**Powered hip walking aid**

**Who and why**
- Hire operators at hill paths and scenic sites lend it by the day to older or tired walkers.
- It is worn round the waist and helps the hips swing the thighs on the level and on stairs. Nothing is worn below the knee.

**Help**
- 5 N·m continuous and 12 N·m peak, at up to 400°/s.
- Two hours of walking at an average draw of 22 W.
- With the power off, the wearer walks on freely.

**Fit**
- Wearers 1.55 to 1.80 m tall, 900 to 1,150 mm round the belt over clothes, and 430 to 500 mm round the thigh above the knee.
- The belt may sit level, or fall up to 35° at the front.
- Thighs move from 20° behind plumb to level, as in sitting. The wearer can lean on a backrest.
- Mass 1.8 kg, ready to walk.
- The body stands no more than 70 mm out from the belly.

**Loads and surroundings**
- A stumble pulls with 150 N along the leg at either thigh.
- Anything that stands off the waist takes a 100 N outward pull.
- Sweat and rain showers. No loose cables.

**Energy**
- The wearer changes the battery without tools.
- It charges from an ordinary USB-C charger, and never while it powers the aid.

**Business**
- 2,000 a year, at a middle price. Hire fleets repair their own units, so wear parts must come off with hand tools.
- The maker builds small electromechanical devices, and has a machine shop, a moulding shop and a sewing bench.
- Moulds may have two side slides at most. Assembly is by hand.

---

**Where the hip is, and where the drive can go**

The mass limit decides the layout. Two gearmotors, one beside each hip joint, would need no length change in the leg links. But one gearmotor able to give 12 N·m comes to about 0.7 kg with its cranks, so two would take 1.4 of the 1.8 kg. In walking, one thigh goes forward as the other goes back. One motor can therefore work between the legs: its case drives the left rod and its output the right. The whole gearmotor floats in two bearings, so the belt takes no drive torque. One axis for both legs must lie across the front or the back, and the backrest rules out the back.

The price is geometry. On a wearer 1.70 m tall with a 1,050 mm belt, I put the hip joint 108 mm behind the drive axis and the cuff 345 mm from the hip. Sitting needs a reach of 345 − 108 = 237 mm, and a thigh 20° back needs 395 mm. Scaled to the brief's heights, that is 207 to 415 mm. The leg link must double its length.

**A rod that more than doubles its reach**

A plain telescope fails. The hinge, root and guides take about 110 mm before any stroke. A stroke S then reaches from 110 + S to 110 + 2S, so reaching 415 mm leaves 263 mm when shut, far over 207.

So there are two stages. A 12 × 8 mm tube slides 170 mm in an 18 × 14 mm tube, and the ball that carries the cuff reaches from 260 to 430 mm. When the tubes are shut, a bronze carriage takes the ball another 70 mm up inside the inner tube, to 190 mm. Its stud rides in slots in the backs of both tubes. A spring of 4.5 to 7.3 N holds the carriage down.

At 12 N·m and full reach the cuff pushes with 12/0.43 = 28 N. On the 150 mm beyond the guide that is 4.2 N·m, or about 50 MPa in the inner tube. Drawn 6061-T6 yields at about 240 MPa and carries that easily, even at the slot, and sawn tube needs only holes, slots and anodising. The sliding faces are PTFE: a liner at the mouth and a piston at the top of the inner tube.

The rod also needs freedom sideways, or a wide stance would drag the cuff across the thigh. A hinge 115 mm out and 41 mm below the drive axis allows 15° in and 30° out. The thigh leads the rod by 18° with the rod plumb and by nothing in sitting, so the cuff sits on a ball with 30° each way.

**Torque from a 40 mm motor**

The 70 mm depth suits a 40 mm frameless motor lying across the belly, in a 43 mm sleeve. It gives 0.25 N·m continuously. One planetary stage of 5:1 would ask 2.5 N·m of it at peak, so there are two stages, 25:1 in all. At 90% efficiency that is 0.25 × 25 × 0.9 = 5.6 N·m rated. The 12 N·m peak needs 0.53 N·m, and the motor is rated for 0.7. At 400°/s the motor turns at 1,670 rpm.

Both stages have 18-tooth suns, 27-tooth planets and one common 72-tooth ring, module 0.5. One broach cuts the ring for both. At peak the second sun carries about 2.5 N·m, or 185 N at each of three planets. On 8 mm of face that is about 150 MPa of tooth bending, which suits case-hardened 16MnCr5: it endures about 300 MPa in planets, whose teeth bend both ways. The ring is tempered 42CrMo4.

There is no brake, so the legs can turn the motor when power is off. The sleeve and its end pieces are turned from 7075 and anodised black, to shed heat inside a closed housing.

Each rod has its own hard stop. A plate on five flats at each end of the drive meets a ledge on its bearing block, from 40° back to 150° forward in the housing. A ring magnet on each plate gives that rod's angle at switch-on.

**Batteries outside the housing**

Two hours at 22 W is 44 Wh. Four 18650 cells hold 14.4 V × 3.35 Ah = 48 Wh. A layer of them behind the drive would add 18 mm to a body 60 mm deep, so they go into two wings beyond the housing's arms, two cells in each. A wing's 25 mm tongue slides into a bay, and a press on a catch frees it. Its USB-C socket is in the tongue, so the bay covers it: a wing is either docked or on charge.

A 100 N pull at the wing's tip puts about 10.7 N·m on the tongue's root. With a 27 × 10 mm section and 2.2 mm walls, that is about 28 MPa. An R3 fillet and seven ribs in each half carry the walls on into the wing.

**Shells, cuffs and straps**

Housing, yoke and wings are moulded in flame-rated PC-ABS. The housing spends its two slides on the shaft seals' seats, so the slanted key windows and belt insert holes are milled afterwards. The cranks are 7075, milled from plate and pocketed round the bend, with the seal's track turned. The cuff plate is moulded PA6. Straps and pads are cut flat, then sewn or bonded. Suspenders from the belt hold the cuffs up.

**Wires to a motor that turns**

The case turns through at most 190°, so a slip ring is not needed. The motor and encoder wires make about 1¾ turns round a 16 mm neck on the motor hub, tied at both ends, with a PET foil round them. All leads stay inside the housing.

Braking on stairs returns power. It charges the wings when they have room. Otherwise it goes to a resistor under the aluminium chassis, in series with a 75 °C cut-out.

**Building and repairing it**

The drive is finished on the bench with its blocks, chassis and main board, then lowered into the housing after the keys and bays. Catches and foam seals follow, then the yoke, held by three screws from above and two from below. The cranks plug in through their seals on a 12 mm hexagon, each with one M5 screw. That screw also frees a crank together with its whole rod. The hinge pin slides through the rod, and its head and a clip keep it there. Pressed in, it would take a press to part the two. The yoke comes off without touching the rods.

**Check against the brief**

The model that follows still lacks a wing shell that is stiff enough to be dropped, and must not be released without it.

- Torque: met on paper, 5.6 N·m rated and over 12 N·m peak. By its rated figures the motor needs 10.4 V for 400°/s and 4 V for 12 N·m, all of the pack's 14.4 V: both at once ask for a faster winding. Speed under load and winding temperature: to be tested. I estimate 45 K of rise at rated torque.
- Two hours: met with fresh cells, 48/22 = 2.2 h. Cells that have lost a tenth of their charge fall short, so when to replace a wing must be worked out.
- Mass: missed. Drive 0.74, housing and straps 0.56, wings 0.28, rods 0.25 and cuffs 0.18 make 2.01 kg, and the pockets in the cranks take 0.02 kg off that. The bearing blocks weigh only 0.06 kg together and are mostly seats and tapped holes, so pockets there would save next to nothing: would the buyer accept 2.0 kg?
- Depth: not shown for every belly. On paper it is met by less than 1 mm. The body stands 60 mm out in the middle, but about 69 mm at its front corners, measured square to a belly that fills the hollow back. The belly pad is only 2 mm thick for this: with 4 mm the corners would stand 71 mm out, and the bearing blocks leave them little room to come in. A flatter belly is to be tried, and so is the thin pad's comfort; if the corners then pass 70 mm, the blocks must shrink.
- Height: not shown, since it hangs on my guess of the hip's place. At a 1,050 mm belt the reach is 190 to 430 mm against 207 to 415. At 1,150 mm the hip lies 16 mm further back: a 1.80 m wearer needs 424 mm with the thigh 20° back, and a 1.55 m wearer needs 191 mm to sit. With 65 mm of travel the carriage would miss that corner by 4 mm. With 70 mm it reaches 260 − 70 = 190 mm. That leaves 1 mm on that guess, so sitting must be tried with a short, stout wearer, and the carriage given more travel if it falls short.
- Thigh 20° back: not shown with a level belt, where only 2° are spare. The stops allow sitting at every belt angle. Stops at 30° back would hold the thigh at 10 to 18° with a level belt, depending on the wearer, until the belt fell about 8°. More swing would ask more of the wire coil, so the same 190° lie further back: 40° covers the 30 + 8 = 38° needed, and 150° the 90 + 35 = 125° of sitting. The 2° to spare at the back hang on the same guess and must be tried on wearers; if they run out, the stops must move back. At 40° back a crank's leg reaches 10 mm behind its rod's line, and the housing's arm stays about 17 mm off that line, so the crank has room.
- Belt and thigh sizes: to be tested on people. I estimate 780 to 1,300 mm and 390 to 560 mm.
- 150 N along the leg: to be tested. It puts 2.8 N·m on the M4 ball stud, or about 900 MPa in the thread's core if the shoulder gives no help, so I would test that first. The stud is hardened: soft 420 stainless yields at about 350 MPa, hardened at over 1,300.
- 100 N on a wing: to be tested, since the root's corners see more than 28 MPa and the bay shares the load. The bay, and the same pull on a crank or the housing, must be worked out before release. A dropped wing is not worked out either. A crushed cell can burn, so the shell must be stiffened until it survives falls from waist height on to stone.
- Free walking without power, sweat and showers: to be tested.
- Backrest: to be tried, with a slim buckle at the back. Tool-free battery change, USB-C charging only off the aid, and no loose cables: met.
- Hand-tool repair: met for whole rods with their cranks, whole cuffs, the belt, pistons, carriages and hinge bushes. The belt's screws lie under pads. Sewn down all round, these would need their stitches opened first, so they are sewn along their outer ends only and fold back. With the collar's two screws out, the inner tube comes down out of the outer one with its liner and piston. Two more screws hold the piston head, where a pressed pin and glue would need a press. With the head off, the piston slides off the tube, and once the ball stud is unscrewed the carriage comes out at the top. The bushes stay pressed into the cranks, and are changed with them. The wings are welded shut and are replaced whole. So is the drive, whose bearings are pressed and bonded in.
- Price: not costed, and to be worked out for 2,000 a year.

One more weak spot is the carriage. In a long step or near peak torque, drag in the tubes can lift it before they shut, so its spring must last for the full 70 mm at every step. Its fatigue life is still to be calculated.

design.py (build123d, millimetres) builds the pieces and their assembly, and ends with product, the parts list, where each made piece names the folder of its shop programs. Its other words: bodies: what moves as one, the first standing still; joins: how the copies of a body hold; joints: a tree, each at 0 in the pose drawn; stops: copies that meet at the end of a range; couples: gears, screws, belts and cables; springs: their two ends; order: each copy with the way it comes from, and how far; show: about six seconds of the product at work; stands: false if it is held, hung or bolted down; slings: cloth or cord fast to two bodies; bends: pressed aside as the other moves; limbs: a latch, tab or flap that bends as part of its piece; yearly: how many are made in a year; spec: the ratings, loads, sizes and flows of such a product; drives: what moves each axis; tools: tool points with their payload; harnesses: wires and cables with their ends, holds and runs, cut to length; tolerances: datums, sizes and fits that matter, by piece. Part 1 of 4:

FILE: design.py
"""Front-drive hip walking aid. One gearmotor floats in the housing: its case drives the left rod, its output the right."""
import functools
import math

from build123d import *


# ---- Skeleton and pose
RIGHT, LEFT = SIDES = (-1, 1)
AXIS_HEIGHT = 384  # over the lower rod's tip
BELT_TILT = 35  # the belt falls toward the front
PIN_X, PIN_DROP = 115, 41  # a sideways hinge, from the middle of the drive axis
SWING = {RIGHT: 18, LEFT: -22}  # rods, forward of plumb
SPLAY = {RIGHT: 11, LEFT: 1}  # rods, inward
DRAWN_OUT = {RIGHT: 36, LEFT: 111}  # telescopes
CUFF_PITCH = {RIGHT: 0, LEFT: 15}
SWING_BACK, SWING_FORWARD = 40, 150
STRIDE, SWING_MIDDLE = (SWING_FORWARD + SWING_BACK) / 2, (SWING_FORWARD - SWING_BACK) / 2
HIP_BEHIND, HIP_TO_CUFF = 108, 345  # the wearer's hip joint, from the drive axis
SPLAY_IN, SPLAY_OUT, CUFF_SWIVEL = 15, 30, 30

# ---- Housing and yoke: x along the drive axis, y toward the wearer
WALL, RIB, DRAFT = 2, 1.2, 1
SEAM_Z, SEAM_GAP = 22, 1
SEAM_FOAM, CATCH_FOAM, WING_FOAM = 1.5, 1, 3  # free thicknesses; each is squeezed by about a third
BACK_Y, BACK_R, ARM_END = 32, 160, 42.5  # the hollow back, and the angle on it where an arm ends
ARM_HEADING, ARM_W = 57, 27
YOKE_TOP = 31
SHELL_ROWS = [  # angle on the back, front x, front y, bottom z, top z
    (0, 0, -27, -40, YOKE_TOP), (6, 22, -27, -40, YOKE_TOP), (12, 43, -27, -38, YOKE_TOP), (17, 60, -26.5, -34, YOKE_TOP),
    (21, 73, -25, -29, YOKE_TOP), (24, 83, -18, -23, YOKE_TOP), (27, 90, -4, -17, 31.5), (31, 99, 10.5, -12, 32.5),
    (35, 110, 27.5, -11, 33.5), (39, 120, 43, -11, 33.5), (43, 131, 60, -11, 33.5), (47, 142, 77, -11, 33.5)]
HOUSING_FULL, YOKE_FULL = (6, 3.6), (3.4, 3)  # how square the section is, at the back and at the front
ROOT_X, ROOT_R = 80, 13  # the recess that a crank leaves by
SEAL = (16, 22, 3)
YOKE_SCREWS = [(-75.5, 18), (0, 1), (75.5, 18)]
LIPS = [(180, 13, 19), (180, 3, 9), (0, 4, 18)]  # the yoke's locating lips: front or back, from row, to row
FLOOR_SCREW_Y = 20
LENS_L, LENS_H, LENS_RECESS = 42, 3, (52, 4.5)
GROOVE_DEPTH, BROW, BROW_Y = 0.6, (80, 6, 2.9), -21.3  # the oblong hollow in the yoke's front shoulder
YOKE_GROOVE, YOKE_GROOVE_W = [(-40, 4), (0, 11), (40, 4)], 1.6  # along the yoke's rear edge: angle on the back, distance from it
GILL, GILL_AT, GILL_HEADING, GILL_PITCH, GILLS = (20, 1.2), (88.5, 2), 60, 2.4, 3  # short grooves in the yoke's shoulder over each crank
PAD_LIP, PAD_LIP_T = (17, 7, 1.5), 2  # at the middle of the yoke's rear edge, over the belly pad
DIMPLE_D, DIMPLES = 4, [(-56, -15), (0, -15), (56, -15)]  # in the housing's underside
LAMP_BOARD, LAMP_BOARD_Y, LAMP_BOARD_Z = (46, 7, 1), -21.4, 18.5
LAMP_PEG_X = 20.5
BELT_SCREW_AT, BELT_SCREW_Z, BELT_HOLE, INSERT_SINK = 27, (4, 16), 4, 0.6
INSERT_L, INSERT_HOLE, INSERT_PAD = 4, (4, 4.7), (8.4, 5.9)  # blind, flat-bottomed holes in a pad so wide and deep

# ---- In an arm: u along it from its end, v toward the wearer
BAY_V, BAY_Z, BAY_PLAY = 3, 11, 0.1  # the middle of a wing's bay
GUIDE_RIB_U, BOARD_RIB_U, KEY_RIB_U = -11, -16.5, -43.5
BAY_SCREW, BAY_EAR = (-23.3, 12.8), (9, 13.2, 3)  # the ear's length, reach and thickness
ARM_SCREW, ARM_SCREW_Z = (-4.6, -8.4), 19.5
CATCH_U, CATCH_HEAD, CATCH_TOP = -30, (26, 15, 5), 34.8
CATCH_STOP_Z, CATCH_TRAVEL, CATCH_FOOT_Z, STEM_U, STEM_END = 29.7, 2, 17.8, -39.5, 8
POST_TOP, SPRING_SEAT = CATCH_FOOT_Z - CATCH_TRAVEL, -8  # the post guides the stem, holds the spring and stops the foot
CATCH_WALL, CATCH_SKIRT_Z, CATCH_FOOT, STEM_D = 1.5, 28.2, (3, 2), 4.5
CATCH_FLANGE, CATCH_FLANGE_Z, CATCH_EAR = 1.6, 29, 15.8
SPRING_D, SPRING_WIRE, SPRING_FREE, SPRING_COILS = 4.3, 0.45, 24, 14
SPRING_FITTED = STEM_END - SPRING_SEAT
KEY_U, KEY_Z, KEY_CAP, KEY_FACE_V = -30, 6, (22, 11, 4.5), -15.5
KEY_SEAT_V, KEY_FLANGE = -10, 1
KEY_BOARD, KEY_BOARD_V, KEY_BOARD_Z, KEY_LEAD_Y = (31, 21, 1.6), -4.7, 9.5, 7.5
SOCKET, SOCKET_FLANGE, SOCKET_L, TAG_L, BLADE, BLADE_PITCH = (8.8, 5, 0), 0.8, 3, 3, (0.6, 2.4, 6.5), 5

# ---- Battery wings: x along the wing, y up, z outward
WING_GAP, WING_L, WING_COLLAR, WING_WALL, WING_BEVEL = 2.2, 109, 14, 1.7, 20
WING_ROWS = [(-20, 22, 16), (20, 22, 17), (50, 24, 18), (85, 25, 17), (125, 25, 14)]  # x, half height, depth of the shell
WING_BACK_DEPTH = 9.3
WING_FULL, WING_BACK_FULL = (2.6, 2.6), (4.5, 4.5)
TRIM = [(19, 1.2), (55, 3), (80, 6), (98, 13), (98, 5), (84, 0)]  # half of the gold spear
TRIM_PROUD, TRIM_SUNK = 0.7, 0.5
TONGUE_L, TONGUE_H, TONGUE_W, TONGUE_LEAD, OVERTRAVEL = 25, 27, 10, 1, 0.8
TONGUE_WALL, ROOT_FILLET = 2.2, 3
ROOT_RIB, ROOT_RIB_Y, ROOT_RIB_X = 1, (0, 4, 8), (-10, 26.5)  # ribs carry the tongue's walls on into the shells
TONGUE_CORNERS = {1: 0.5, -1: 3}  # chamfers, outward and toward the wearer: a wing that is turned over does not go in
BAY_FLOOR = -TONGUE_L - OVERTRAVEL
BAY_END = BAY_FLOOR - WALL
PRONG_L, PRONG_Y, PRONG_T, PRONG_W, PRONG_OFF, BARB_L, BARB_H = 8.5, 13, 2.5, 4.6, 0.6, 2.8, 1.5
CATCH_TOOTH = BARB_L + 0.05 - TONGUE_L - PRONG_L - CATCH_U
CATCH_LEG = CATCH_TOOTH - BARB_L - OVERTRAVEL - 1.5
WING_GASKET = [(-17.5, -8.7, 3), (17.5, -8.7, 3), (17.5, 15, 8), (-17.5, 15, 8)]  # corners and their radii
GASKET_WINDOW = (TONGUE_H + 2.4, TONGUE_W + 2.4)  # the foam beds on the root's fillet
WELD_LAND, WELD_STEP, WELD_PLAY = 0.8, 0.9, 0.1  # an ultrasonic step joint: the melt fills the play, and the outer lands stop the horn
DIRECTOR_W, DIRECTOR_H, DIRECTOR_TIP = 0.6, 0.5, 0.06  # the energy director on the back's lip
CELL_D, CELL_L, CELL_X, CELL_Z = 18.4, 67.5, 28, 1.8  # 18650 cells with their end insulators
CONTACT_BLOCK, PACK_BOARD_W, PACK_BOARD_Z = (9, 12, 4), 20, (-1.8, -0.8)
USB_SHELL, USB_MOUTH, USB_H = (8.94, 3.26, 1.6), (8.34, 2.56, 1.25), 5.5  # a waterproof upright USB Type-C socket
USB_AT = (-17, 8.1)  # in the tongue, where the bay covers it: a wing is either docked or on charge
USB_CORD, USB_GLAND = 0.8, 0.62  # its sealing ring, and the room that it is squeezed into

# ---- Gearmotor: z along the drive axis from the middle of the housing, x toward the rod
MODULE, SUN_TEETH, PLANET_TEETH, PRESSURE_ANGLE, BACKLASH = 0.5, 18, 27, 20, 0.04
RING_TEETH = SUN_TEETH + 2 * PLANET_TEETH
STAGE_RATIO = 1 + RING_TEETH / SUN_TEETH  # 5, and 25 over both stages
PLANET_ORBIT = MODULE * (SUN_TEETH + PLANET_TEETH) / 2
SUN_D, PLANET_D, RING_TIP_D = MODULE * (SUN_TEETH + 2), MODULE * (PLANET_TEETH + 2), MODULE * (RING_TEETH - 1.6)
FACE_W, SHIM_T, PLANET_PIN, NEEDLE_CAGE = 8, 0.5, 4, (4, 7, 7)
WEAR_PLATE, THRUST_WASHER, THRUST_T = (11, 39.8), (9.1, 34.5), 0.3  # hard faces for the free ends of the planets
PIN_HOLE, BUSH_OVERSIZE = {2: 1.99, 3: 2.99, 4: 3.98}, 0.03  # reamed for pressed pins; bushes are sold so much over their size
SPLINE_D, SPLINE_BORE = 9, 7.8  # the second sun's teeth, turned down, key it into the mid carrier
MAIN_BEARING, FRONT_BEARING, REAR_BEARING = (20, 32, 7), (5, 13, 4), (8, 16, 5)  # 6804, 695, 688
MAIN_JOURNAL, MAIN_SEAT = 19.98, 31.98  # only the outer rings are pressed (N7); the inner rings slide on and are bonded
MAIN_Z, HUB_END = 61, 75  # inner face of a main bearing, end of a hub
OUTPUT_BEARING_Z, BEARING_SPACER = (-59.7, -51.5), (20.1, 23.5, 1.2)
STAGE_2_Z, STAGE_1_Z, WEB_Z = -36, -23.5, -15
RING_Z = (-36.5, WEB_Z - THRUST_T)
RING_PIN_Z, RING_PINS, RING_PIN_HOLE = -25.75, 3, 2.2  # the ring slides in on retaining compound, and is turned until the pins drop in
SLEEVE_D, SLEEVE_Z, GEAR_BORE, MOTOR_BORE = 43, (-44.5, 29), 40, 40.05
HUB_PILOT = 39.96  # as turned; the pressed shield spreads it to a sliding fit in the sleeve
CAP_SCREW_Z, CAP_SCREWS, HUB_SCREW_Z, HUB_SCREWS = -40.5, 4, 25.5, 6
MOTOR_D, MOTOR_STACK, MOTOR_Z, MOTOR_GAP_D, MOTOR_GAP, MOTOR_SHAFT, WINDING_H = 40, 20, -5, 25.5, 0.4, 17, 3.6
FRONT_BEARING_Z, SHIELD_Z, SHIELD_RIM_Z, ENCODER_Z = -14, 19.5, 23.1, 28.3
STATOR_PIN_AT, STATOR_PIN_Z, SHIELD_PIN_R, SHIELD_KEYWAY = 15, 13, 19.6, 2.5  # pins that clock stator and shield to the wire slot
ENCODER_BOARD, ENCODER_SCREW_R = (13, 26, 1), 10
MAGNET, MAGNET_Z = (6, 2.5), 23
WIRE_HOLE_AT, WIRE_HOLE_R, WIRE_HOLE_D = 210, 13.7, 6  # the end of an open slot in hub and shield: the leads lie in it with their plugs on
WIRE_BUSH = (5, WIRE_HOLE_D - 0.1, 2.6, 8, 0.5)
TIE_POST_AT, TIE_POST_R = 105, 19
STOP_Z, STOP_T, STOP_HUB_R, STOP_R, STOP_FLANK, STOP_AF = 70.3, 3, 13, 18.5, 6, 18  # a stop plate on five flats at each end of the drive
RING_MAGNET = (20, 27, 2.5)  # on each stop plate, clear of the block's ledge; a chip on the main board reads that rod's angle from it
WAVE_WASHER = (12.8, 15.6, 0.2, 0.9)  # bore, outside, sheet, working height; 1.88 free
HEX_AF, HEX_PLAY, HEX_L, HEX_DEPTH, CRANK_THREAD_END = 12, 0.02, 10, 12, 51
PILOT_BUSH, PILOT_Z, CARRIER_PIN_DEPTH = (4, 8, 4), -40.3, 6
SPOOL_D, SPOOL_Z = 16, (36, 58.5)  # the wires coil round the hub's neck between these
TAP_DRILL = {2: 1.6, 2.5: 2.05, 3: 2.5, 4: 3.3, 5: 4.2}

# Turned profiles: the outside, then the inside, as (diameter, z, chamfer)
SOCKET_BORE = [(5, CRANK_THREAD_END), (5, HUB_END - HEX_DEPTH), (HEX_AF, HUB_END - HEX_DEPTH), (HEX_AF, HUB_END, 1.1)]
TAP_DRILLING = [(0, CRANK_THREAD_END - 3.5), (4.2, CRANK_THREAD_END - 2.24), (4.2, CRANK_THREAD_END)]
SLEEVE = (
    [(SLEEVE_D, SLEEVE_Z[0], 0.3), (SLEEVE_D, SLEEVE_Z[1], 0.3)],
    [(GEAR_BORE, SLEEVE_Z[0], 0.4), (GEAR_BORE, WEB_Z), (11, WEB_Z), (11, FRONT_BEARING_Z), (12.99, FRONT_BEARING_Z), (12.99, -10, 0.3),
     (38, -10), (38, MOTOR_Z), (MOTOR_BORE, MOTOR_Z), (MOTOR_BORE, SLEEVE_Z[1], 0.4)])
GEAR_CAP = (
    [(36, OUTPUT_BEARING_Z[0], 0.5), (36, -46), (SLEEVE_D, -46, 0.3), (SLEEVE_D, SLEEVE_Z[0]), (39.95, SLEEVE_Z[0]), (39.95, RING_Z[0], 0.4)],
    [(MAIN_SEAT, OUTPUT_BEARING_Z[0], 0.4), (MAIN_SEAT, -52.7), (29, -52.7), (29, OUTPUT_BEARING_Z[1]), (MAIN_SEAT, OUTPUT_BEARING_Z[1]), (MAIN_SEAT, RING_Z[0], 1)])  # the mouth clears the planet shims
MOTOR_HUB = (
    [(HUB_PILOT, SHIELD_Z, 0.4), (HUB_PILOT, SLEEVE_Z[1]), (SLEEVE_D, SLEEVE_Z[1]), (SLEEVE_D, SPOOL_Z[0], 0.5), (SPOOL_D, SPOOL_Z[0]), (SPOOL_D, SPOOL_Z[1]),
     (SLEEVE_D, SPOOL_Z[1], 0.5), (SLEEVE_D, MAIN_Z - 0.5, 0.3), (23, MAIN_Z - 0.5), (23, MAIN_Z), (MAIN_JOURNAL, MAIN_Z), (MAIN_JOURNAL, HUB_END, 0.5)],
    [(36, SHIELD_Z, 0.3), (36, SHIELD_RIM_Z), (34, SHIELD_RIM_Z), (34, 34), (0, 34), *TAP_DRILLING, *SOCKET_BORE])
SHIELD = (
    [(36.04, SHIELD_Z), (36.04, SHIELD_RIM_Z, 0.4), (24, SHIELD_RIM_Z), (24, ENCODER_Z, 0.3)],
    [(16.02, SHIELD_Z, 0.3), (16.02, 25.4), (13, 25.4), (13, ENCODER_Z, 0.3)])
ROTOR_SHAFT = (
    [(5.005, STAGE_1_Z, 0.3), (5.005, -10), (7, -10), (7, -8.5), (19, -8.5, 0.3), (19, -7), (16.96, -7), (16.96, 17, 0.5), (10, 17), (10, SHIELD_Z),
     (8.005, SHIELD_Z), (8.005, 25.5, 0.3)],  # journals k5
    [(0, STAGE_1_Z), (0, MAGNET_Z), (6.05, MAGNET_Z), (6.05, 25.5)])
OUTPUT_CARRIER = (
    [(MAIN_JOURNAL, -HUB_END, 0.5), (MAIN_JOURNAL, -MAIN_Z), (19, -MAIN_Z), (19, OUTPUT_BEARING_Z[0]), (MAIN_JOURNAL, OUTPUT_BEARING_Z[0]),  # DIN 471 groove
     (MAIN_JOURNAL, -44.5), (23, -44.5), (23, -44), (30, -44, 0.3), (30, RING_Z[0])],
    [*[(d, -z, *c) for d, z, *c in (TAP_DRILLING + SOCKET_BORE)[::-1]], (0, PILOT_Z), (8, PILOT_Z), (8, RING_Z[0], 0.3)])
MID_CARRIER = ([(30, -27.5), (30, -24, 0.3)], [(SPLINE_BORE, -27.5), (SPLINE_BORE, -24)])
SECOND_SUN = (
    [(3.97, -40, 0.3), (3.97, -36.2), (SUN_D, -36.2), (SUN_D, -27.5 - THRUST_T), (SPLINE_D, -27.5 - THRUST_T), (SPLINE_D, -23.8, 0.2)], [(0, -40), (0, -23.8)])
FIRST_SUN = ([(SUN_D, 0), (SUN_D, FACE_W)], [(4.985, 0, 0.3), (4.985, FACE_W, 0.3)])  # pressed on the k5 journal
PLANET = ([(PLANET_D, 0, 0.3), (PLANET_D, FACE_W, 0.3)], [(7.02, 0, 0.3), (7.02, FACE_W, 0.3)])  # the ground bore is the needles' race
RING_GEAR = ([(39.95, RING_Z[0], 0.4), (39.95, RING_Z[1], 0.4)], [(RING_TIP_D, RING_Z[0]), (RING_TIP_D, RING_Z[1])])

# ---- Chassis, bearing blocks and main board
BLOCK_T, BLOCK_R, BLOCK_BACK, BLOCK_TOP, BLOCK_LIP_D = 9, 19, 24, 24, 28
BLOCK_CORNERS = (3, 8)  # at the back, at the top front
LEDGE_UP, LEDGE_T = 14, 3.5  # a ledge on the outer face, which the stop plate meets
BLOCK_X = MAIN_Z + BLOCK_T / 2
BLOCK_SCREW_Y, BOARD_SCREW_Z = (-6, 12), (-6, 15)
BLOCK_SCREW_HOLE = 3.1  # the blocks settle on their bearings before they are tightened
CHASSIS_T, CHASSIS_FRONT, CHASSIS_END = 3, -12, 79
CHASSIS_WINDOWS = [(-25, 3, 32, 16), (24, 3, 30, 16)]  # x, y, length, width
BRAKE_X, BRAKE_Y = 3.5, 17.5  # the screws of the brake resistor and its cut-out, tab to tab under the chassis
TO220_BODY, TO220_TAB, TO220_HOLE, TO220_HOLE_IN = (9, 10.2, 4.5), (6.4, 10.2, 1.3), 3.6, 2.9  # JEDEC TO-220
TO220_PITCH, TO220_LEAD, TO220_LEAD_Z, CROPPED = 5.08, (0.8, 0.5), 2.7, {-1: 8, 1: 4}  # the front lead is left longer, so that both wires leave to the rear
TIE_X, TIE_Y, TIE_SLOT = 54, 12, 3.5
GUARD_T, GUARD_R, GUARD_CORNER, GUARD_JOG, GUARD_LAP = 0.5, 22.4, 16, 22, 7  # a foil round the wire coil, from the chassis over the pins of J3 to the main board
MAIN_BOARD, MAIN_BOARD_Z = (164, 34, 1.6), 4
PACK_PLUG_X, ENCODER_PLUG_X, BRAKE_PLUG_X, PLUG_Y = 75.5, 37.5, 33.5, -9
PLUG_PEG, PLUG_PEG_UP = 3, 4.32  # the Micro-Fit 3.0 sockets' peg, from their pins
BOARD_NOTCH = (50, 16, 5)  # x, width, depth: the wires pass over the board here

# ---- Cranks and rods: z along the rod, from the hinge pin
CRANK_W, CRANK_T, CRANK_BEND, CRANK_EDGE, CRANK_ROOT = 17, 20, 20, 2, 81.5
CRANK_SEAT, CRANK_COUNTERBORE = 103, 9
CRANK_NOSE, CRANK_CONE = 11.9, (14, 1.8)  # the nose seats on the socket's floor; the cone leads the seal's lip on
CRANK_END = [(CRANK_NOSE, HUB_END - HEX_DEPTH, 0.4), (CRANK_NOSE, HUB_END - HEX_L), (CRANK_CONE[0], HUB_END - HEX_L + 0.6), (CRANK_CONE[0], HUB_END),
             (SEAL[0], HUB_END + CRANK_CONE[1]), (SEAL[0], CRANK_ROOT)]
FORK_W, FORK_FLOOR, RIDGE_FLAT = 11.1, 8, 1.8  # the fork's floor is a ridge with flanks at 45 degrees
CRANK_POCKET = (10, 4)  # width and depth of the pockets round the bend, one in each face
HINGE_D, HINGE_BUSH = 8, (8, 10, 5.5, 15, 1)  # a bush in each cheek: bore, outside, length, flange, its thickness
BUSH_BEND, BUSH_CHAMFER = 0.8, 0.8  # the radius under a bush's flange; the bores' chamfer leads it in, and clears up to R1.3
CLIP_GROOVE_Z = -10.95
HINGE_PIN = (
    [(7.97, -12.4, 0.6), (7.97, CLIP_GROOVE_Z), (6, CLIP_GROOVE_Z), (6, -10.2), (7.97, -10.2), (7.97, 10.2), (10, 10.2), (10, 11.5, 0.6)],  # DIN 6799 groove
    [(0, -12.4), (0, 11.5)])
EYE_T, EYE_SHOULDER = 9, 9.2
EYE_LEAD_Z = 8  # from here up the tongue is chamfered, to enter between the flanges
HORN_REACH, HORN_R, SADDLE_R = 8.5, 2, 10
OUTER, INNER, TUBE_WALL = (18, 14, 3.2), (12, 8, 1.7), 1.2  # width, depth, corner
TUBE_TOP, OUTER_L, INNER_L = 11, 228, 220
PLUG_PLAY, PLUG_L, ROOT_PIN_Z, BUFFER, BUFFER_T = 0.1, 16, -19, (14, 10, 1.5), 2
PISTON_H, PISTON_PLAY, SLIDE_PLAY, LINER_L = 10, 0.2, 0.15, 25
PISTON_HOLE, HEAD_T, HEAD_PLUG_L, STOP_RING_T = 5.4, 2, 9, 3  # at full reach the head's flange bears on the piston, and the screws' heads stay clear
PLUG, PISTON = (tuple(size - k * (TUBE_WALL + play) for size, k in zip(OUTER, (2, 2, 1))) for play in (PLUG_PLAY, PISTON_PLAY))
LINER_WALL, PISTON_WALL = ((size[0] - INNER[0]) / 2 - play for size, play in ((PLUG, SLIDE_PLAY), (PISTON, 0.05)))
SHANK, HEAD = ((size[0] - 2 * less, size[1] - 2 * less, size[2] - less) for size, less in ((INNER, TUBE_WALL + PLUG_PLAY), (PISTON, 0.2)))
TRAVEL = OUTER_L - PLUG_L - BUFFER_T - HEAD_T - PISTON_H - STOP_RING_T - LINER_L
COLLAR, COLLAR_H, COLLAR_FLOOR, COLLAR_SCREW_Z = (23.6, 17.6, 5), 10, 2, 3.5
TIP_H, TIP_EDGE = 10, 1.5
TIP_SHANK, TIP_PIN_Z, STUD_UP, BALL_OFF, BALL_D = 15, 6, 32, 21, 10
CARRIAGE, CARRIAGE_L, CARRIAGE_TRAVEL = (9.3, 5.3, 1), 24, 70  # the second stage: it takes the stud on up the inner tube when the first is shut
CUSHION, CUSHION_T = (8, 4.6, 1), 3  # on the tip, where the carriage comes home
GUIDE_D, GUIDE_L, GUIDE_HOLE = 3.5, 102, (3.6, 6)  # the carriage's spring runs on a rod, and above that in its seat
SEAT_W, SEAT_T, SEAT_L, SEAT_GAP, SEAT_BRIDGE, SEAT_LEAD = 9.2, 5, 75, 5.4, 2, 0.8
RETURN_D, RETURN_WIRE, RETURN_FREE, RETURN_COILS = 5, 0.5, 280, 150  # 4.5 N at home and 7.3 N at the end
CARRIAGE_TOP, SEAT_Z = TIP_SHANK + CUSHION_T + CARRIAGE_L, INNER_L - HEAD_PLUG_L - SEAT_L
RETURN_TOP = SEAT_Z + SEAT_L - SEAT_BRIDGE
RETURN_FITTED = RETURN_TOP - CARRIAGE_TOP
SHUT_REACH = PIN_DROP + TUBE_TOP + PLUG_L + BUFFER_T + HEAD_T + INNER_L - STUD_UP
STUD_SLOT_W = 5.4  # the stud rides up a slot in the back of each tube
STUD_SLOT_Z = PIN_DROP + TUBE_TOP + OUTER_L - SHUT_REACH + CARRIAGE_TRAVEL + BUFFER_T
COLLAR_SCREW_X, COLLAR_SCREW_HEAD, LINER_HOLE = COLLAR[0] / 2, 4.48, 2.2  # ISO 10642 M2; its tip stays 0.65 behind the sliding face
STUD_THREAD, STUD_SHOULDER, STUD_NECK, STUD_FLAT, STUD_KEY = 5.2, (5, 7.3), 4, 4.3, (2.5, 2.5)
STUD_SEAT, STUD_RUN_OUT = CARRIAGE[1] / 2 - BALL_OFF, (4.1, 1.2)  # the thread runs out in a counterbore of the carriage

# ---- Cuffs: y from the ball toward the thigh
PLATE_Y, PLATE_R, PLATE_T, PLATE = 6, 71, 2.2, (122, 64, 12)
SEAT_D, RETAINER, RETAINER_SCREW_X = BALL_D + 0.2, (30, 15, 3.6), 11.5
PLATE_GROOVE, PLATE_GROOVE_X = (2, 48, 0.9), 21  # beside each tab
PAD_T, PAD_H, PAD_ARC = 5, 74, 136
PATCH_T, PATCH_H, PATCH_FROM, PATCH_ARC = 1, 52, 20, 30
THIGH_STRAP_T, THIGH_STRAP_W, THIGH_STRAP_FROM = 1.5, 50, 25
TAB_T, TAB_H, TAB_FROM, TAB_ARC = 1.5, 54, 23, 33
STITCH_IN, STITCH_W, STITCH_DEPTH = 3, 0.45, 0.3  # the groove that a tab's seam lies in
STRAP_R = PLATE_R + PATCH_T + THIGH_STRAP_T
THIGH_LOCK_AT, THIGH_TAIL_ARC = 250, 120  # a ladder lock and a spare tail set the cuff for thighs of 390 to 560 round

# ---- Belt and straps. A way is a row of straights and bends (angle, inner radius, skew of the bend's line)
WEB_T, BELT_WEB, SHOULDER_WEB, SUSPENDER_WEB = 1, 38, 25, 15
LOCK_BAR, LOCK_PITCH, LOCK_WRAP, LAYER_GAP, SEWN_LAP = 3, 9, 45, 0.1, 24  # a ladder lock takes its strap so far past half a turn
BELT_Z, BELT_H, BELT_T, BELT_FROM = 10, 48, 4, 24
HIP_TURN, HIP_R, BELT_LAP = 30, 115, 28
WAIST_TURN = 180 - ARM_HEADING - HIP_TURN
BELT_WING_WAY = [(17, BACK_R - BELT_T), 4.5, (ARM_HEADING - BELT_FROM - 17, 8), 100, (HIP_TURN, HIP_R - BELT_T)]
KEEPER_AT, KEEPER_W, KEEPER_FOOT = 14, 16, 7  # each webbing comes back from the buckle, through a keeper on the hip; the belt sets from 780 to 1300 round
BACK_PAD_H, BACK_PAD_T = 64, 5
BELLY_PAD_H, BELLY_PAD_T, BELLY_PAD_Z, BELLY_PAD_ARC = 32, 2, 4, 44
WING_PAD_FROM, WING_PAD_ARC, WING_PAD_T = 23, 18, 6  # a lobe over the belt screws
BUCKLE_W, BUCKLE_H, BUCKLE_SOCKET, BUCKLE_PLUG, BUCKLE_BAR, BUCKLE_MOUTH = 45, 8.5, 46, 27, 7.5, 7.5
LOOP_U, LOOP_Z, LOOP_SLANT, LOOP_PITCH, LOOP_BAR, HANGER_L = 39, 45, 40, 10, 3, 40
STRAP_LEAN, ADJUSTER_UP, ADJUSTER_L = 22, {RIGHT: 48, LEFT: 32}, 20
ADJUSTER_WRAP, ADJUSTER_LAP = 45, 20  # the strap climbs so steeply over the middle bar; its end goes round that bar, and is bar-tacked to itself
CUFF_TAB_L, CUFF_TAB_Z, SUSPENDER_LOCK_Z = 27, 23, 130  # over the ball; the lock sets the cuff's height
ELASTIC_GIVE = 40  # so far the rod bends the elastic back when the cuff is tipped right over
SUSPENDER_L, ELASTIC_TAIL = 319, 45  # one cut length for both legs: the forward leg's hangs slack
SHOULDER_WAY = {  # up the chest, over the shoulder, and down the back
    RIGHT: [120, (-16, 60, -60), 44, (56, 60, 54), 55, (23, 150, -4), 32, (109, 65, -8), 28, (45, 100, -8), 138, (-66, 15, -6), 50],
    LEFT: [73, (-12, 60, 60), 48, (15, 60, -60), 66, (41, 200, -41), 17, (120, 65, 5), 65, (47, 100, 12), 139, (-63, 15, -3), 50]}
SUSPENDER_WAY = {  # from the lock up to the belt
    RIGHT: [80, (27, 30, -50), 12, (64, 12, -17), 23, (-90, 12, -44), 17, (-72, 12, 32)],
    LEFT: [88, (-56, 20, 39), 15, (61, 20, 65), 64, (-21, 20, -46)]}
TAIL_L, TAIL_WAY = 180, {  # past its keeper the belt's free end folds over and hangs
    RIGHT: [17, (155, 2, 30), 18, (-175, 2, 50), 36, (15, 30, -20)],
    LEFT: [9, (130, 2, 11), 30, (-158, 2, -18), 88, (11, 30, 0)]}


# ======== Shapes that several pieces use
def sin(degrees):
    return math.sin(math.radians(degrees))


def cos(degrees):
    return math.cos(math.radians(degrees))


def tan(degrees):
    return math.tan(math.radians(degrees))


def blend(rows, s):
    """The row at s on a smooth curve that the given rows steer."""
    rows = [[2 * a - b for a, b in zip(rows[0], rows[1])], *rows, [2 * a - b for a, b in zip(rows[-1], rows[-2])]]
    k = min(max(math.floor(s), 0), len(rows) - 4)
    t = s - k
    weights = ((1 - t) ** 3, 3 * t**3 - 6 * t * t + 4, -3 * t**3 + 3 * t * t + 3 * t + 1, t**3)
    return [sum(w * v for w, v in zip(weights, column)) / 6 for column in zip(*rows[k:k + 4])]


def skin_point(rows, full, s, turn):
    """A point of a half body on z = 0. A row is (ax, ay, bx, by, height): an arch from a (turn 0) to b (turn 180)."""
    ax, ay, bx, by, high = blend(rows, s)
    a, b, n = Vector(ax, ay), Vector(bx, by), full[turn > 90]
    r = (abs(cos(turn)) ** n + abs(sin(turn)) ** n) ** (-1 / n)
    half = (a - b).length / 2 - tan(1.5 * DRAFT) * abs(high) * r * sin(turn)
    return (a + b) / 2 + (a - b).normalized() * half * r * cos(turn) + Vector(0, 0, high * r * sin(turn))


def wall_point(rows, full, s, turn, wall):
    """The point that lies one wall under the skin, in the plane of its arch."""
    at = functools.partial(skin_point, rows, full)
    along, around = at(s + 0.01, turn) - at(s - 0.01, turn), at(s, turn + 0.1) - at(s, turn - 0.1)
    inward = around.cross((at(s, 0) - at(s, 180)).cross(Vector(0, 0, 1))).normalized() * math.copysign(1, rows[0][4])
    return at(s, turn) - inward * wall / abs(inward.dot(along.cross(around).normalized()))


def stations(rows):
    return [k / 2 for k in range(2 * len(rows) - 1)]


def half_body(rows, full, wall=0, z=0):
    """A smooth half body that stands or hangs on the level z; with a wall, the room inside it, which reaches 0.3 past that level."""
    side, sections = math.copysign(1, rows[0][4]), []
    for s in stations(rows):
        points = [wall_point(rows, full, s, turn, wall) + Vector(0, 0, z) for turn in range(0, 181, 10)]
        for k, near in ((0, 1), (-1, -2)):
            points[k] += (points[k] - points[near]) * ((z - side * bool(wall) * 0.3 - points[k].Z) / (points[k] - points[near]).Z)
        ends = [points[1] - points[0], points[-1] - points[-2]]
        sections.append(Wire([Edge.make_spline(points, ends, parameters=list(range(len(points))), scale=False), Edge.make_line(points[-1], points[0])]))
    return Solid.make_loft(sections)


def strap_spans(way, thick):
    """The bends of a strap that starts along x on z = 0, with its two ends: for each, stations (underside's middle, way across, normal, heading)."""
    at, heading, normal = Vector(), Vector(1, 0, 0), Vector(0, 0, 1)
    spans = [[(at, heading.cross(normal), normal, heading)]]
    for step in way:
        if not isinstance(step, tuple):
            at += heading * step
            continue
        angle, radius, skew = (*step, 0)[:3]
        line = heading.cross(normal) * cos(skew) + heading * sin(skew)
        centre = at + normal * (radius + thick if angle > 0 else -radius)
        drift = line * math.radians(abs(angle)) * (radius + thick / 2) * tan(skew)
        turns = [(k / 8, Axis((0, 0, 0), line), angle * k / 8) for k in range(9)]
        spans.append([(centre + (at - centre).rotate(*turn) + drift * f, line / cos(skew), normal.rotate(*turn), heading.rotate(*turn)) for f, *turn in turns])
        at, _, normal, heading = spans[-1][-1]
    return spans + [[(at, heading.cross(normal), normal, heading)]]


def strap_edge(way, thick, across, up):
    """One of a strap's four long edges."""
    spans, edges = [[at + side * across + normal * up for at, side, normal, _ in span] for span in strap_spans(way, thick)], []
    for last, points in zip(spans, spans[1:]):
        if (points[0] - last[-1]).length > 1e-6:
            edges.append(Edge.make_line(last[-1], points[0]))
        if len(points) > 1:
            flat = all(abs(p.Y + across) < 1e-6 for span in spans for p in span)
            edges.append(Edge.make_three_point_arc(*points[::4]) if flat else Edge.make_spline(points, parameters=list(range(9))))
    return edges


def strap_end(way, thick):
    """The place where a way ends: x along the strap, z its normal."""
    at, _, normal, heading = strap_spans(way, thick)[-1][0]
    return Plane(at, heading, normal).location


def strap(way, width, thick, corners=(0, 0)):
    """Webbing, foam or leather laid along a way; corners: the radii at its start and its end."""
    rails = [strap_edge(way, thick, across * width / 2, up * thick) for across, up in ((1, 0), (1, 1), (-1, 1), (-1, 0))]
    starts, ends = [rail[0] @ 0 for rail in rails], [rail[-1] @ 1 for rail in rails]
    with BuildPart() as band:
        if any(isinstance(step, tuple) and len(step) == 3 for step in way):
            sides = [Face.make_surface_from_curves(a, b) for k in range(4) for a, b in zip(rails[k - 1], rails[k])]
            add(Solid(Shell(sides + [Face(Wire.make_polygon(points)) for points in (starts, ends)])).fix())
        else:
            extrude(Face(Wire([*rails[0], *rails[1], Edge.make_line(*starts[:2]), Edge.make_line(*ends[:2])])), width, dir=(0, 1, 0))
        for end, radius in zip((Rot(0, 0, 180), strap_end(way, thick)), corners):
            if radius:
                with BuildSketch(Plane(end), mode=Mode.PRIVATE) as waste:
                    Rectangle(2 * radius, width + 2)
                    with Locations((-2 * radius, 0)):
                        RectangleRounded(4 * radius, width, radius, mode=Mode.SUBTRACT)
                extrude(waste.sketch, thick + radius / 3, both=True, mode=Mode.SUBTRACT)
    return band.part


def way_length(way, thick):
    return sum(math.radians(abs(step[0])) * (step[1] + thick / 2) / cos((*step, 0)[2]) if isinstance(step, tuple) else step for step in way)


def cut_to(length, way):
    """A way of webbing with the last straight that makes up its length."""
    return way + [length - way_length(way, WEB_T)]


def round_bar(thick):
    """The way round a lock's bar, and back on to the strap's own underside."""
    r = LOCK_BAR / 2
    fall = r * (1 + cos(LOCK_WRAP)) - (r + thick) * (1 - cos(LOCK_WRAP)) - LAYER_GAP
    return [(-180 - LOCK_WRAP, r), fall / sin(LOCK_WRAP), (LOCK_WRAP, r)]


def lock_lip(thick):
    """The middle of the lip that pinches the returning strap, from where the strap meets the bar."""
    return (strap_end(round_bar(thick), thick) * Pos(0, 0, thick + LOCK_BAR / 2)).position


def outline(profile):
    """The corners (radius, z) of a turned profile with its chamfers: up the outside, and down the inside."""
    rows = profile[0] + profile[1][::-1]
    points, corners = [Vector(d / 2, z) for d, z, *_ in rows], []
    for k, (row, at) in enumerate(zip(rows, points)):
        near = (points[k - 1], points[(k + 1) % len(points)])
        corners += [at + (p - at).normalized() * row[2] for p in near] if len(row) > 2 else [at]
    return [(p.X, p.Y) for p in corners]


def half_section(profile):
    return Face(Wire.make_polygon([(r, 0, z) for r, z in outline(profile)]))


def ring_section(bore, outside, width, edge=0):
    edge = (edge,) if edge else ()
    return half_section(([(outside, 0, *edge), (outside, width, *edge)], [(bore, 0, *edge[:bool(bore)]), (bore, width, *edge[:bool(bore)])]))


def tooth_flank(teeth, tip_r, root_r, thinning):
    """Three points (radius, angle from the tooth's middle) up an involute flank."""
    pitch_r = MODULE * teeth / 2
    base_r = pitch_r * cos(PRESSURE_ANGLE)
    involute = lambda r: math.degrees(math.tan(math.acos(base_r / r)) - math.acos(base_r / r))
    half = 90 / teeth - math.degrees(thinning / 2 / pitch_r) + involute(pitch_r)
    return [(r, half - involute(r)) for r in (max(base_r, root_r), pitch_r, tip_r)]


def gear_face(teeth, tip_d=None, root_d=None, thinning=BACKLASH):
    """A spur gear with a tooth on x; with other diameters, a toothed hole."""
    tip_r, root_r = (tip_d or MODULE * (teeth + 2)) / 2, (root_d or MODULE * (teeth - 2.5)) / 2
    flank, edges = tooth_flank(teeth, tip_r, root_r, thinning), []
    foot_r, foot = min(flank[0][0], root_r + 0.3 * MODULE), flank[0][1]  # where the rounded root begins
    for k in range(teeth):
        up, down = ([polar(r, k * 360 / teeth + way * a) for r, a in flank] for way in (-1, 1))
        floor = [polar(r, k * 360 / teeth + a) for r, a in ((foot_r, -foot), (foot_r, foot), (root_r, 180 / teeth), (foot_r, 360 / teeth - foot))]
        edges += [Edge.make_three_point_arc(*arc) for arc in (up, (up[2], polar(tip_r, k * 360 / teeth), down[2]), down[::-1], floor[1:])]
        if flank[0][0] > foot_r:
            edges += [Edge.make_line(floor[0], up[0]), Edge.make_line(down[0], floor[1])]
    return Face(Wire(edges))


def polar(radius, angle, z=0):
    return Vector(radius * cos(angle), radius * sin(angle), z)


def round_sleeve(count, z):
    """Places on the sleeve's skin, with z pointing outward."""
    return [Plane(polar(SLEEVE_D / 2, k * 360 / count, z), (0, 0, 1), polar(1, k * 360 / count)).location for k in range(count)]


def drilling(*steps):
    """A hole down from the origin, by steps (diameter, depth); the last ends in the drill's point."""
    rows, above = [], 1
    for d, depth in steps:
        rows += [(d, above), (d, -depth)]
        above = -depth
    return Solid.revolve(half_section((rows[::-1], [(0, above - 0.3 * steps[-1][0]), (0, 1)])), 360, Axis.Z)


def grown(size, by):
    """A rounded rectangle (width, depth, corner), larger by so much all round."""
    return size[0] + 2 * by, size[1] + 2 * by, max(size[2] + by, 0) if size[2] else 0


def pad(size, z0, z1, at=(0, 0), draft=DRAFT / 2):
    """A rib, pad or window of a moulding: size (width, depth, corner) at z1, wider toward z0 by the draft."""
    with BuildPart(mode=Mode.PRIVATE) as block:
        for z, (width, depth, corner) in ((z0, grown(size, abs(z1 - z0) * tan(draft))), (z1, size)):
            with BuildSketch(Plane((*at, z))):
                RectangleRounded(width, depth, corner) if corner else Rectangle(width, depth)
        loft(ruled=True)
    return block.part.solid()


def post(d, z0, z1, at=(0, 0), draft=DRAFT / 2):
    """A boss or cored hole of a moulding: d across at z1, wider toward z0 by the draft."""
    return Solid.make_cone(d / 2 + abs(z1 - z0) * tan(draft), d / 2, abs(z1 - z0), Plane((*at, z0), z_dir=(0, 0, z1 - z0)))


def both_sides(*solids):
    return [s for solid in solids for s in (solid, solid.mirror(Plane.YZ))]


# ======== Housing and yoke
def on_back(angle, into=0, z=0):
    """A place on the hollow back: x along it, away from the middle, z toward the wearer."""
    at = Vector((BACK_R + into) * sin(angle), BACK_Y + BACK_R - (BACK_R + into) * cos(angle), z)
    return Plane(at, polar(math.copysign(1, angle), angle), polar(1, angle + 90)).location


def arm(side, u=0, v=0, z=0):
    """A place in an arm, with x along it and z up."""
    at = on_back(ARM_END).position + polar(u, ARM_HEADING, z) + polar(v - ARM_W / 2, ARM_HEADING + 90)
    return Pos(side * at.X, at.Y, at.Z) * Rot(0, 0, 90 - side * (90 - ARM_HEADING))


def facing_out(side, u, v, z):
    return arm(side, u, v, z) * Rot(side * 90, 0, 0)


def shell_rows(top):
    rows = [(on_back(a).position.X, on_back(a).position.Y, x, y, z1 - SEAM_Z - SEAM_GAP if top else z0 - SEAM_Z) for a, x, y, z0, z1 in SHELL_ROWS]
    return [(-ax, ay, -bx, by, high) for ax, ay, bx, by, high in rows[:0:-1]] + rows


def past_arms(wall, lean):
    return both_sides(arm(LEFT, -wall, 0, SEAM_Z) * Rot(0, lean, 0) * Solid.make_box(80, 100, 100, Plane((0, -50, -60))))


def root_recesses(wall, face_x):
    """The two hollows that the cranks turn in, open downward and forward."""
    r = ROOT_R + wall
    with BuildPart(mode=Mode.PRIVATE) as recess:
        with BuildSketch(Plane.YZ.offset(face_x - 2)) as arch:
            Polygon((-40, r), (-40, -50), (r + 50 * tan(DRAFT), -50), (r - r * tan(DRAFT), r), align=None)
            fillet(arch.vertices().group_by(Axis.Y)[-1].sort_by(Axis.X)[-1], r)
        extrude(amount=40)
        split(bisect_by=Plane((face_x, 0, 0), z_dir=(cos(DRAFT), 0, -sin(DRAFT))))
    return both_sides(recess.part.solid())


def housing_body(wall=0):
    """The housing's skin as a solid, or what lies so far under it."""
    whole = half_body(shell_rows(False), HOUSING_FULL, wall, SEAM_Z)
    return whole.cut(*past_arms(wall, DRAFT / 2), *root_recesses(wall, ROOT_X - wall * SEAL[2] / WALL))


def yoke_body(wall=0):
    return half_body(shell_rows(True), YOKE_FULL, wall, SEAM_Z + SEAM_GAP).cut(*past_arms(wall, -DRAFT))


def rim_strip(turn, first, last, outer, inner, z):
    """A strip along the seam, at the front (turn 180) or the back (0), between two rows and two depths under the skin."""
    rows = shell_rows(False)
    steps = [first + (last - first) * k / 40 for k in range(41)]
    a, b = ([(p.X, p.Y, z) for p in (wall_point(rows, HOUSING_FULL, s, turn, depth) for s in steps)] for depth in (outer, inner))
    return Face(Wire([Edge.make_spline(a), Edge.make_line(a[-1], b[-1]), Edge.make_spline(b[::-1]), Edge.make_line(b[0], a[0])]))


def bay_size(u, play=0):
    """Height and width of a bay's outside at u."""
    return grown((TONGUE_H, TONGUE_W, 0), BAY_PLAY + RIB - u * tan(DRAFT / 2) + play)


def bay_notch(u, length, half=-1):
    """The bay's seat in a wall or rib of the housing (half -1) or of the yoke (1)."""
    high, wide, _ = bay_size(u - length / 2, 0.03)
    return pad((length, wide, 0), SEAM_Z, BAY_Z + half * high / 2, (u, BAY_V))


def block_cradle():
    """A rib that centres a bearing block, and so the drive, on the seal's bore."""
    rib = pad((RIB, 2 * BLOCK_BACK + 7, 0), -34, -14, (BLOCK_X, 0)).fuse(pad((RIB - 0.2, 12, 0), -34, -4, (BLOCK_X, -BLOCK_R - 4)))
    seat = Face(block_outline().face().outer_wire().offset_2d(0.03))
    return rib.cut(Solid.extrude(Plane.YZ.offset(MAIN_Z) * seat, (BLOCK_T, 0, 0)))


def housing_fittings():
    """Ribs, posts and bosses that stand in the housing."""
    floor = -14
    board_slot = pad((40, KEY_BOARD[2] + 0.1, 0), SEAM_Z, KEY_BOARD_Z - KEY_BOARD[1] / 2 + 2, (KEY_U, KEY_BOARD_V - KEY_BOARD[2] / 2))
    guide_rib = pad((RIB, 36, 0), floor, BAY_Z, (GUIDE_RIB_U, 0)).cut(bay_notch(GUIDE_RIB_U, 4))
    board_rib = pad((RIB, 40, 0), floor, BAY_Z, (BOARD_RIB_U, 0)).cut(bay_notch(BOARD_RIB_U, 4), board_slot)
    bay_boss = post(6.2, floor, BAY_Z - BAY_EAR[2] / 2 - 0.04, BAY_SCREW).cut(post(2.25, BAY_Z, -3, BAY_SCREW))
    key_rib = pad((RIB, 16, 0), floor, BAY_Z, (KEY_RIB_U, -9.6)).cut(board_slot)
    key_seat = pad((BOARD_RIB_U - KEY_RIB_U, 6, 0), floor, KEY_Z + KEY_CAP[1] / 2 + 2, (KEY_U, KEY_SEAT_V - 3.1))
    stem_post = post(STEM_D + 3.3, floor, POST_TOP, (STEM_U, BAY_V)).cut(post(STEM_D + 0.1, POST_TOP + 1, SPRING_SEAT, (STEM_U, BAY_V)))
    screw_boss = pad((16, 16, 3.8), floor, SEAM_Z - 0.5, (ARM_SCREW[0] + 4.2, ARM_SCREW[1] - 4.2))
    floor_boss = post(8.5, -40, -BLOCK_R, (BLOCK_X, FLOOR_SCREW_Y))
    insert_pad = behind_belt((INSERT_PAD[0], 2 * INSERT_PAD[1], 2), -24, BELT_SCREW_Z[1] + 4.5)
    return both_sides(*[arm(LEFT) * s for s in (guide_rib, board_rib, bay_boss, key_rib, key_seat, stem_post, screw_boss)], floor_boss, block_cradle(), insert_pad)


def screw_well(at, seat_z, head_d, shank_d, far, through):
    """A counterbore from far to the screw's seat, and its hole on to through."""
    return post(head_d, far, seat_z, at).fuse(post(shank_d, seat_z, through, at))

def housing_wells():
    under_inserts = behind_belt((INSERT_PAD[0] - 2 * WALL - 0.4, 2 * (INSERT_PAD[1] - WALL), 0.8), -30, BELT_SCREW_Z[0] - 4.5)  # cores the pad out
    return both_sides(under_inserts, arm(LEFT) * screw_well(ARM_SCREW, ARM_SCREW_Z, 4.7, 2.4, -14, SEAM_Z - 0.5), screw_well((BLOCK_X, FLOOR_SCREW_Y), -BLOCK_R - WALL, 5.3, 2.8, -42, -BLOCK_R))


def housing_dimples():
    with BuildPart(mode=Mode.PRIVATE) as dimples:
        add([post(DIMPLE_D, SHELL_ROWS[0][3] - 1, 0, at) for at in DIMPLES])
        add(housing_body(GROOVE_DEPTH), mode=Mode.SUBTRACT)
    return dimples.solids()


def housing_mouths():
    front = SHELL_ROWS[0][2]
    notch = pad((LENS_L + 0.2, 4, 0), SEAM_Z, SEAM_Z - LENS_H, (0, front + 1.6))
    recess = pad((LENS_RECESS[0], 2 * GROOVE_DEPTH, 0), SEAM_Z, SEAM_Z - LENS_RECESS[1], (0, front))
    return both_sides(arm(LEFT) * bay_notch(-1, 3.6)) + [notch.fuse(recess)]


def seal_hole(side):
    return Solid.make_cylinder(SEAL[1] / 2, SEAL[2] + 1, Plane((side * (ROOT_X - SEAL[2] - 0.4), 0, 0), z_dir=(side, 0, 0)))


def key_window(side):
    with BuildSketch(mode=Mode.PRIVATE) as window:
        RectangleRounded(*grown(KEY_CAP, 0.15))
    return facing_out(side, KEY_U, KEY_FACE_V, KEY_Z) * window.face()


def insert_places():
    return [on_back(side * BELT_SCREW_AT, INSERT_SINK, z) for side in SIDES for z in BELT_SCREW_Z]


def behind_belt(size, z0, z1):
    return Pos(on_back(BELT_SCREW_AT, INSERT_SINK).position) * Rot(0, 0, BELT_SCREW_AT) * pad(size, z0, z1)


def housing_room():
    return housing_body(WALL).cut(*housing_fittings())


def housing_moulding():
    return housing_body().cut(housing_room(), *housing_wells(), *housing_dimples(), *housing_mouths(), *map(seal_hole, SIDES))


def make_housing():
    with BuildPart() as housing:
        add(housing_moulding())
        for side in SIDES:
            extrude(key_window(side), KEY_FACE_V - KEY_SEAT_V - 0.3, mode=Mode.SUBTRACT)
        with Locations(*insert_places()):
            Hole(INSERT_HOLE[0] / 2, INSERT_HOLE[1])  # for M3 heat-set inserts
    return housing.part


@functools.cache
def yoke_fittings():
    """Bosses, collars and ribs that hang in the yoke."""
    roof = CATCH_TOP + 1
    collar, ear_seat = (pad(size, roof, CATCH_STOP_Z, (CATCH_U, BAY_V)) for size in (grown(CATCH_HEAD, CATCH_FLANGE), (2 * CATCH_EAR + 1.6, 3, 0)))
    screw_boss = pad((12, 12, 2.4), roof, SEAM_Z + SEAM_GAP, (ARM_SCREW[0] + 3.5, ARM_SCREW[1] - 3.5))
    tongue_rib = pad((RIB, TONGUE_W, 0), roof, BAY_Z + bay_size(GUIDE_RIB_U, 0.05)[0] / 2, (GUIDE_RIB_U, BAY_V))
    board_rib = pad((RIB, 2.6, 0), roof, KEY_BOARD_Z + KEY_BOARD[1] / 2 + 0.1, (KEY_RIB_U - 1.2, KEY_BOARD_V - 1.4))
    return both_sides(*[arm(LEFT) * s for s in (collar.fuse(ear_seat), screw_boss, tongue_rib, board_rib)]) + [post(8.5, roof, BLOCK_TOP + CHASSIS_T, at) for at in YOKE_SCREWS]


@functools.cache
def yoke_lips():
    """The lips that locate the yoke in the housing, each hanging from a ledge."""
    rim = SEAM_Z + SEAM_GAP
    rib = lambda lip, *levels: Solid.make_loft([rim_strip(*lip, *level).outer_wire() for level in levels], ruled=True)
    return [rib(lip, (1, WALL + 1.6, rim), (1, WALL + 1.75, rim + 7)).fuse(rib(lip, (WALL + 0.2, WALL + 1.5, rim), (WALL + 0.25, WALL + 1.45, SEAM_Z - 1.3))) for lip in LIPS]


def yoke_wells():
    seat = BLOCK_TOP + CHASSIS_T
    catch_hole = arm(LEFT) * pad(grown(CATCH_HEAD, 0.25), CATCH_TOP + 1, CATCH_STOP_Z, (CATCH_U, BAY_V))
    return both_sides(catch_hole) + [screw_well(at, seat + WALL, 5.3, 2.8, CATCH_TOP, seat) for at in YOKE_SCREWS]


def yoke_mouths():
    return both_sides(arm(LEFT) * bay_notch(-1, 3.6, 1))


def yoke_room():
    pilot = post(1.6, SEAM_Z, 30, ARM_SCREW)
    return yoke_body(WALL).cut(*yoke_fittings(), *yoke_lips()).fuse(*yoke_mouths(), *both_sides(arm(LEFT) * pilot))


def yoke_overhangs():
    """What hangs below the yoke's rim."""
    below = Solid.make_box(400, 200, 10, Plane((-200, -100, SEAM_Z + SEAM_GAP - 10)))
    spigot = arm(LEFT) * post(4.4, SEAM_Z + SEAM_GAP, SEAM_Z - 0.5, ARM_SCREW).cut(post(1.6, SEAM_Z - 1, 30, ARM_SCREW))
    return [s & below for s in yoke_fittings() + yoke_lips() if s.bounding_box().min.Z < SEAM_Z] + both_sides(spigot)


def yoke_grooves():
    with BuildPart(mode=Mode.PRIVATE) as grooves:
        with BuildSketch(Plane.XY.offset(SEAM_Z + 2 * SEAM_GAP)):
            SlotArc(Edge.make_three_point_arc(*[on_back(*at).position for at in YOKE_GROOVE]), YOKE_GROOVE_W)
            with Locations((0, BROW_Y)):
                RectangleRounded(*BROW)
            for side in SIDES:
                with Locations(Pos(side * GILL_AT[0], GILL_AT[1]) * Rot(0, 0, side * GILL_HEADING)), GridLocations(0, GILL_PITCH, 1, GILLS):
                    SlotOverall(*GILL)
        extrude(amount=CATCH_TOP - SEAM_Z, dir=(0, 0, 1))
        add(yoke_body(GROOVE_DEPTH), mode=Mode.SUBTRACT)
    return grooves.solids()


def make_yoke():
    with BuildPart() as yoke:
        add(yoke_body())
        add(pad(PAD_LIP, SEAM_Z + SEAM_GAP, SEAM_Z + SEAM_GAP + PAD_LIP_T, (0, BACK_Y + BELLY_PAD_T - INSERT_SINK - PAD_LIP[1] / 2), DRAFT))  # flush with the pad
        add([yoke_room(), *yoke_wells(), *yoke_grooves()], mode=Mode.SUBTRACT)
        add(yoke_overhangs())
    return yoke.part


def make_seam_seal(turn):
    with BuildPart() as seal:
        extrude(rim_strip(turn, 0.5, 21.5, 0.2, WALL, -0.1), SEAM_FOAM, dir=(0, 0, 1))
        add(past_arms(0.3, 0), mode=Mode.SUBTRACT)
    return seal.part


def make_catch():
    """Its tooth stands behind the barb of a wing's upper prong; pressed down, it lets the wing go."""
    width, thick = CATCH_FOOT
    heel, toe, foot_top = STEM_U - CATCH_U, CATCH_TOOTH + 2.6, CATCH_FOOT_Z + thick
    with BuildPart() as catch:
        add(pad(CATCH_HEAD, CATCH_SKIRT_Z, CATCH_TOP, draft=DRAFT))
        fillet(catch.edges().group_by(Axis.Z)[-1], 1)
        add([pad(size, CATCH_SKIRT_Z, CATCH_FLANGE_Z) for size in (grown(CATCH_HEAD, CATCH_FLANGE), (2 * CATCH_EAR - 1, 4, 0))])  # the gasket's flange
        add(both_sides(pad((1.1, 5, 0), CATCH_SKIRT_Z, CATCH_STOP_Z, (CATCH_EAR - 0.55, 0))))  # ears
        add(pad(grown(CATCH_HEAD, -CATCH_WALL), CATCH_SKIRT_Z, CATCH_TOP - CATCH_WALL, draft=DRAFT), mode=Mode.SUBTRACT)
        add(post(STEM_D, CATCH_TOP - 1, STEM_END, (heel, 0)))  # stem
        add(pad((toe - heel, width, 0), CATCH_TOP - 1, foot_top, ((toe + heel) / 2, 0)))  # rib and leg
        with Locations((CATCH_LEG, 0, foot_top)):
            Box(CATCH_EAR, 2 * width, CATCH_SKIRT_Z - foot_top, align=(Align.MIN, Align.CENTER, Align.MIN), mode=Mode.SUBTRACT)
        with BuildSketch(Plane.XZ):  # foot and tooth
            Polygon((heel, CATCH_FOOT_Z), (toe, CATCH_FOOT_Z), (toe, foot_top), (CATCH_TOOTH + 0.9, foot_top + BARB_H), (CATCH_TOOTH, foot_top + BARB_H),
                    (CATCH_TOOTH, foot_top), (heel, foot_top), align=None)
        extrude(amount=width / 2, both=True)
    return catch.part


def make_catch_gasket():
    with BuildPart() as gasket:
        extrude(tube_section(grown(CATCH_HEAD, CATCH_FLANGE), CATCH_FLANGE - 0.1), CATCH_FOAM)
    return gasket.part


def make_catch_spring():
    with BuildPart() as spring:
        revolve(ring_section(SPRING_D - 2 * SPRING_WIRE, SPRING_D, SPRING_FITTED))
    return spring.part


def make_key():
    """A silicone key: its flange seals the window, and its pip stands 0.3 off the switch."""
    cap, high = KEY_CAP, KEY_SEAT_V - KEY_FACE_V
    with BuildPart() as key:
        add(pad(cap, 0, high, draft=DRAFT))
        fillet(key.edges().group_by(Axis.Z)[-1], 1.5)
        add(pad(grown(cap, 1.2), 0, KEY_SEAT_V - KEY_BOARD_V + KEY_BOARD[2] - 0.6))  # skirt, squeezed by the key board
        add(pad(grown(cap, -0.6), -5, -KEY_FLANGE), mode=Mode.SUBTRACT)
        add(pad(grown(cap, -1.5), -KEY_FLANGE, high - 2), mode=Mode.SUBTRACT)
        add(post(3.5, high - 1, -KEY_FLANGE + 0.1))  # pip
    return key.part


def make_lens():
    """Sits in a notch under the seam and carries the lamp board; z points forward from the inside of the wall."""
    stand_off, below = LAMP_BOARD_Y - LAMP_BOARD[2] - SHELL_ROWS[0][2] - WALL, LAMP_BOARD_Z - SEAM_Z + LENS_H / 2
    with BuildPart() as lens:
        add(pad((LENS_L, LENS_H - 0.1, 0), -0.2, WALL + 0.1))
        add(pad((LAMP_BOARD[0], LAMP_BOARD[1], 1), -0.2, -1.4, (0, below)))  # flange
        for side in SIDES:  # posts and pegs
            add([post(3.2, -1, -stand_off, (side * LAMP_PEG_X, below)), post(1.4, -stand_off, -stand_off - 1.4, (side * LAMP_PEG_X, below))])
    return lens.part


def tongue_corners(half, x, more=0, draft=0):
    """(y, z) round one half of a wing's tongue, which tapers toward its end."""
    more += x * tan(DRAFT / 2)
    high, deep, corner = TONGUE_H / 2 + more, TONGUE_W / 2 + more, max(TONGUE_CORNERS[half] + 0.6 * more, 0.3)
    lean = (deep - corner) * tan(draft)
    side = [(high, 0), (high - lean, deep - corner), (high - lean - corner, deep)]
    return [(half * y, half * z) for y, z in side + [(-y, z) for y, z in side[::-1]]]


def bay_windows():
    """In the bay's floor: one for each prong, and the blade socket's."""
    tall = PRONG_T + BARB_H + 0.3
    prongs = [pad((tall, PRONG_W + 0.4, 0), BAY_END, BAY_FLOOR, (side * (PRONG_Y + 0.2 - tall / 2), PRONG_OFF)) for side in SIDES]
    return prongs + [pad(grown(SOCKET, 0.05), BAY_END, BAY_FLOOR - SOCKET_FLANGE)]
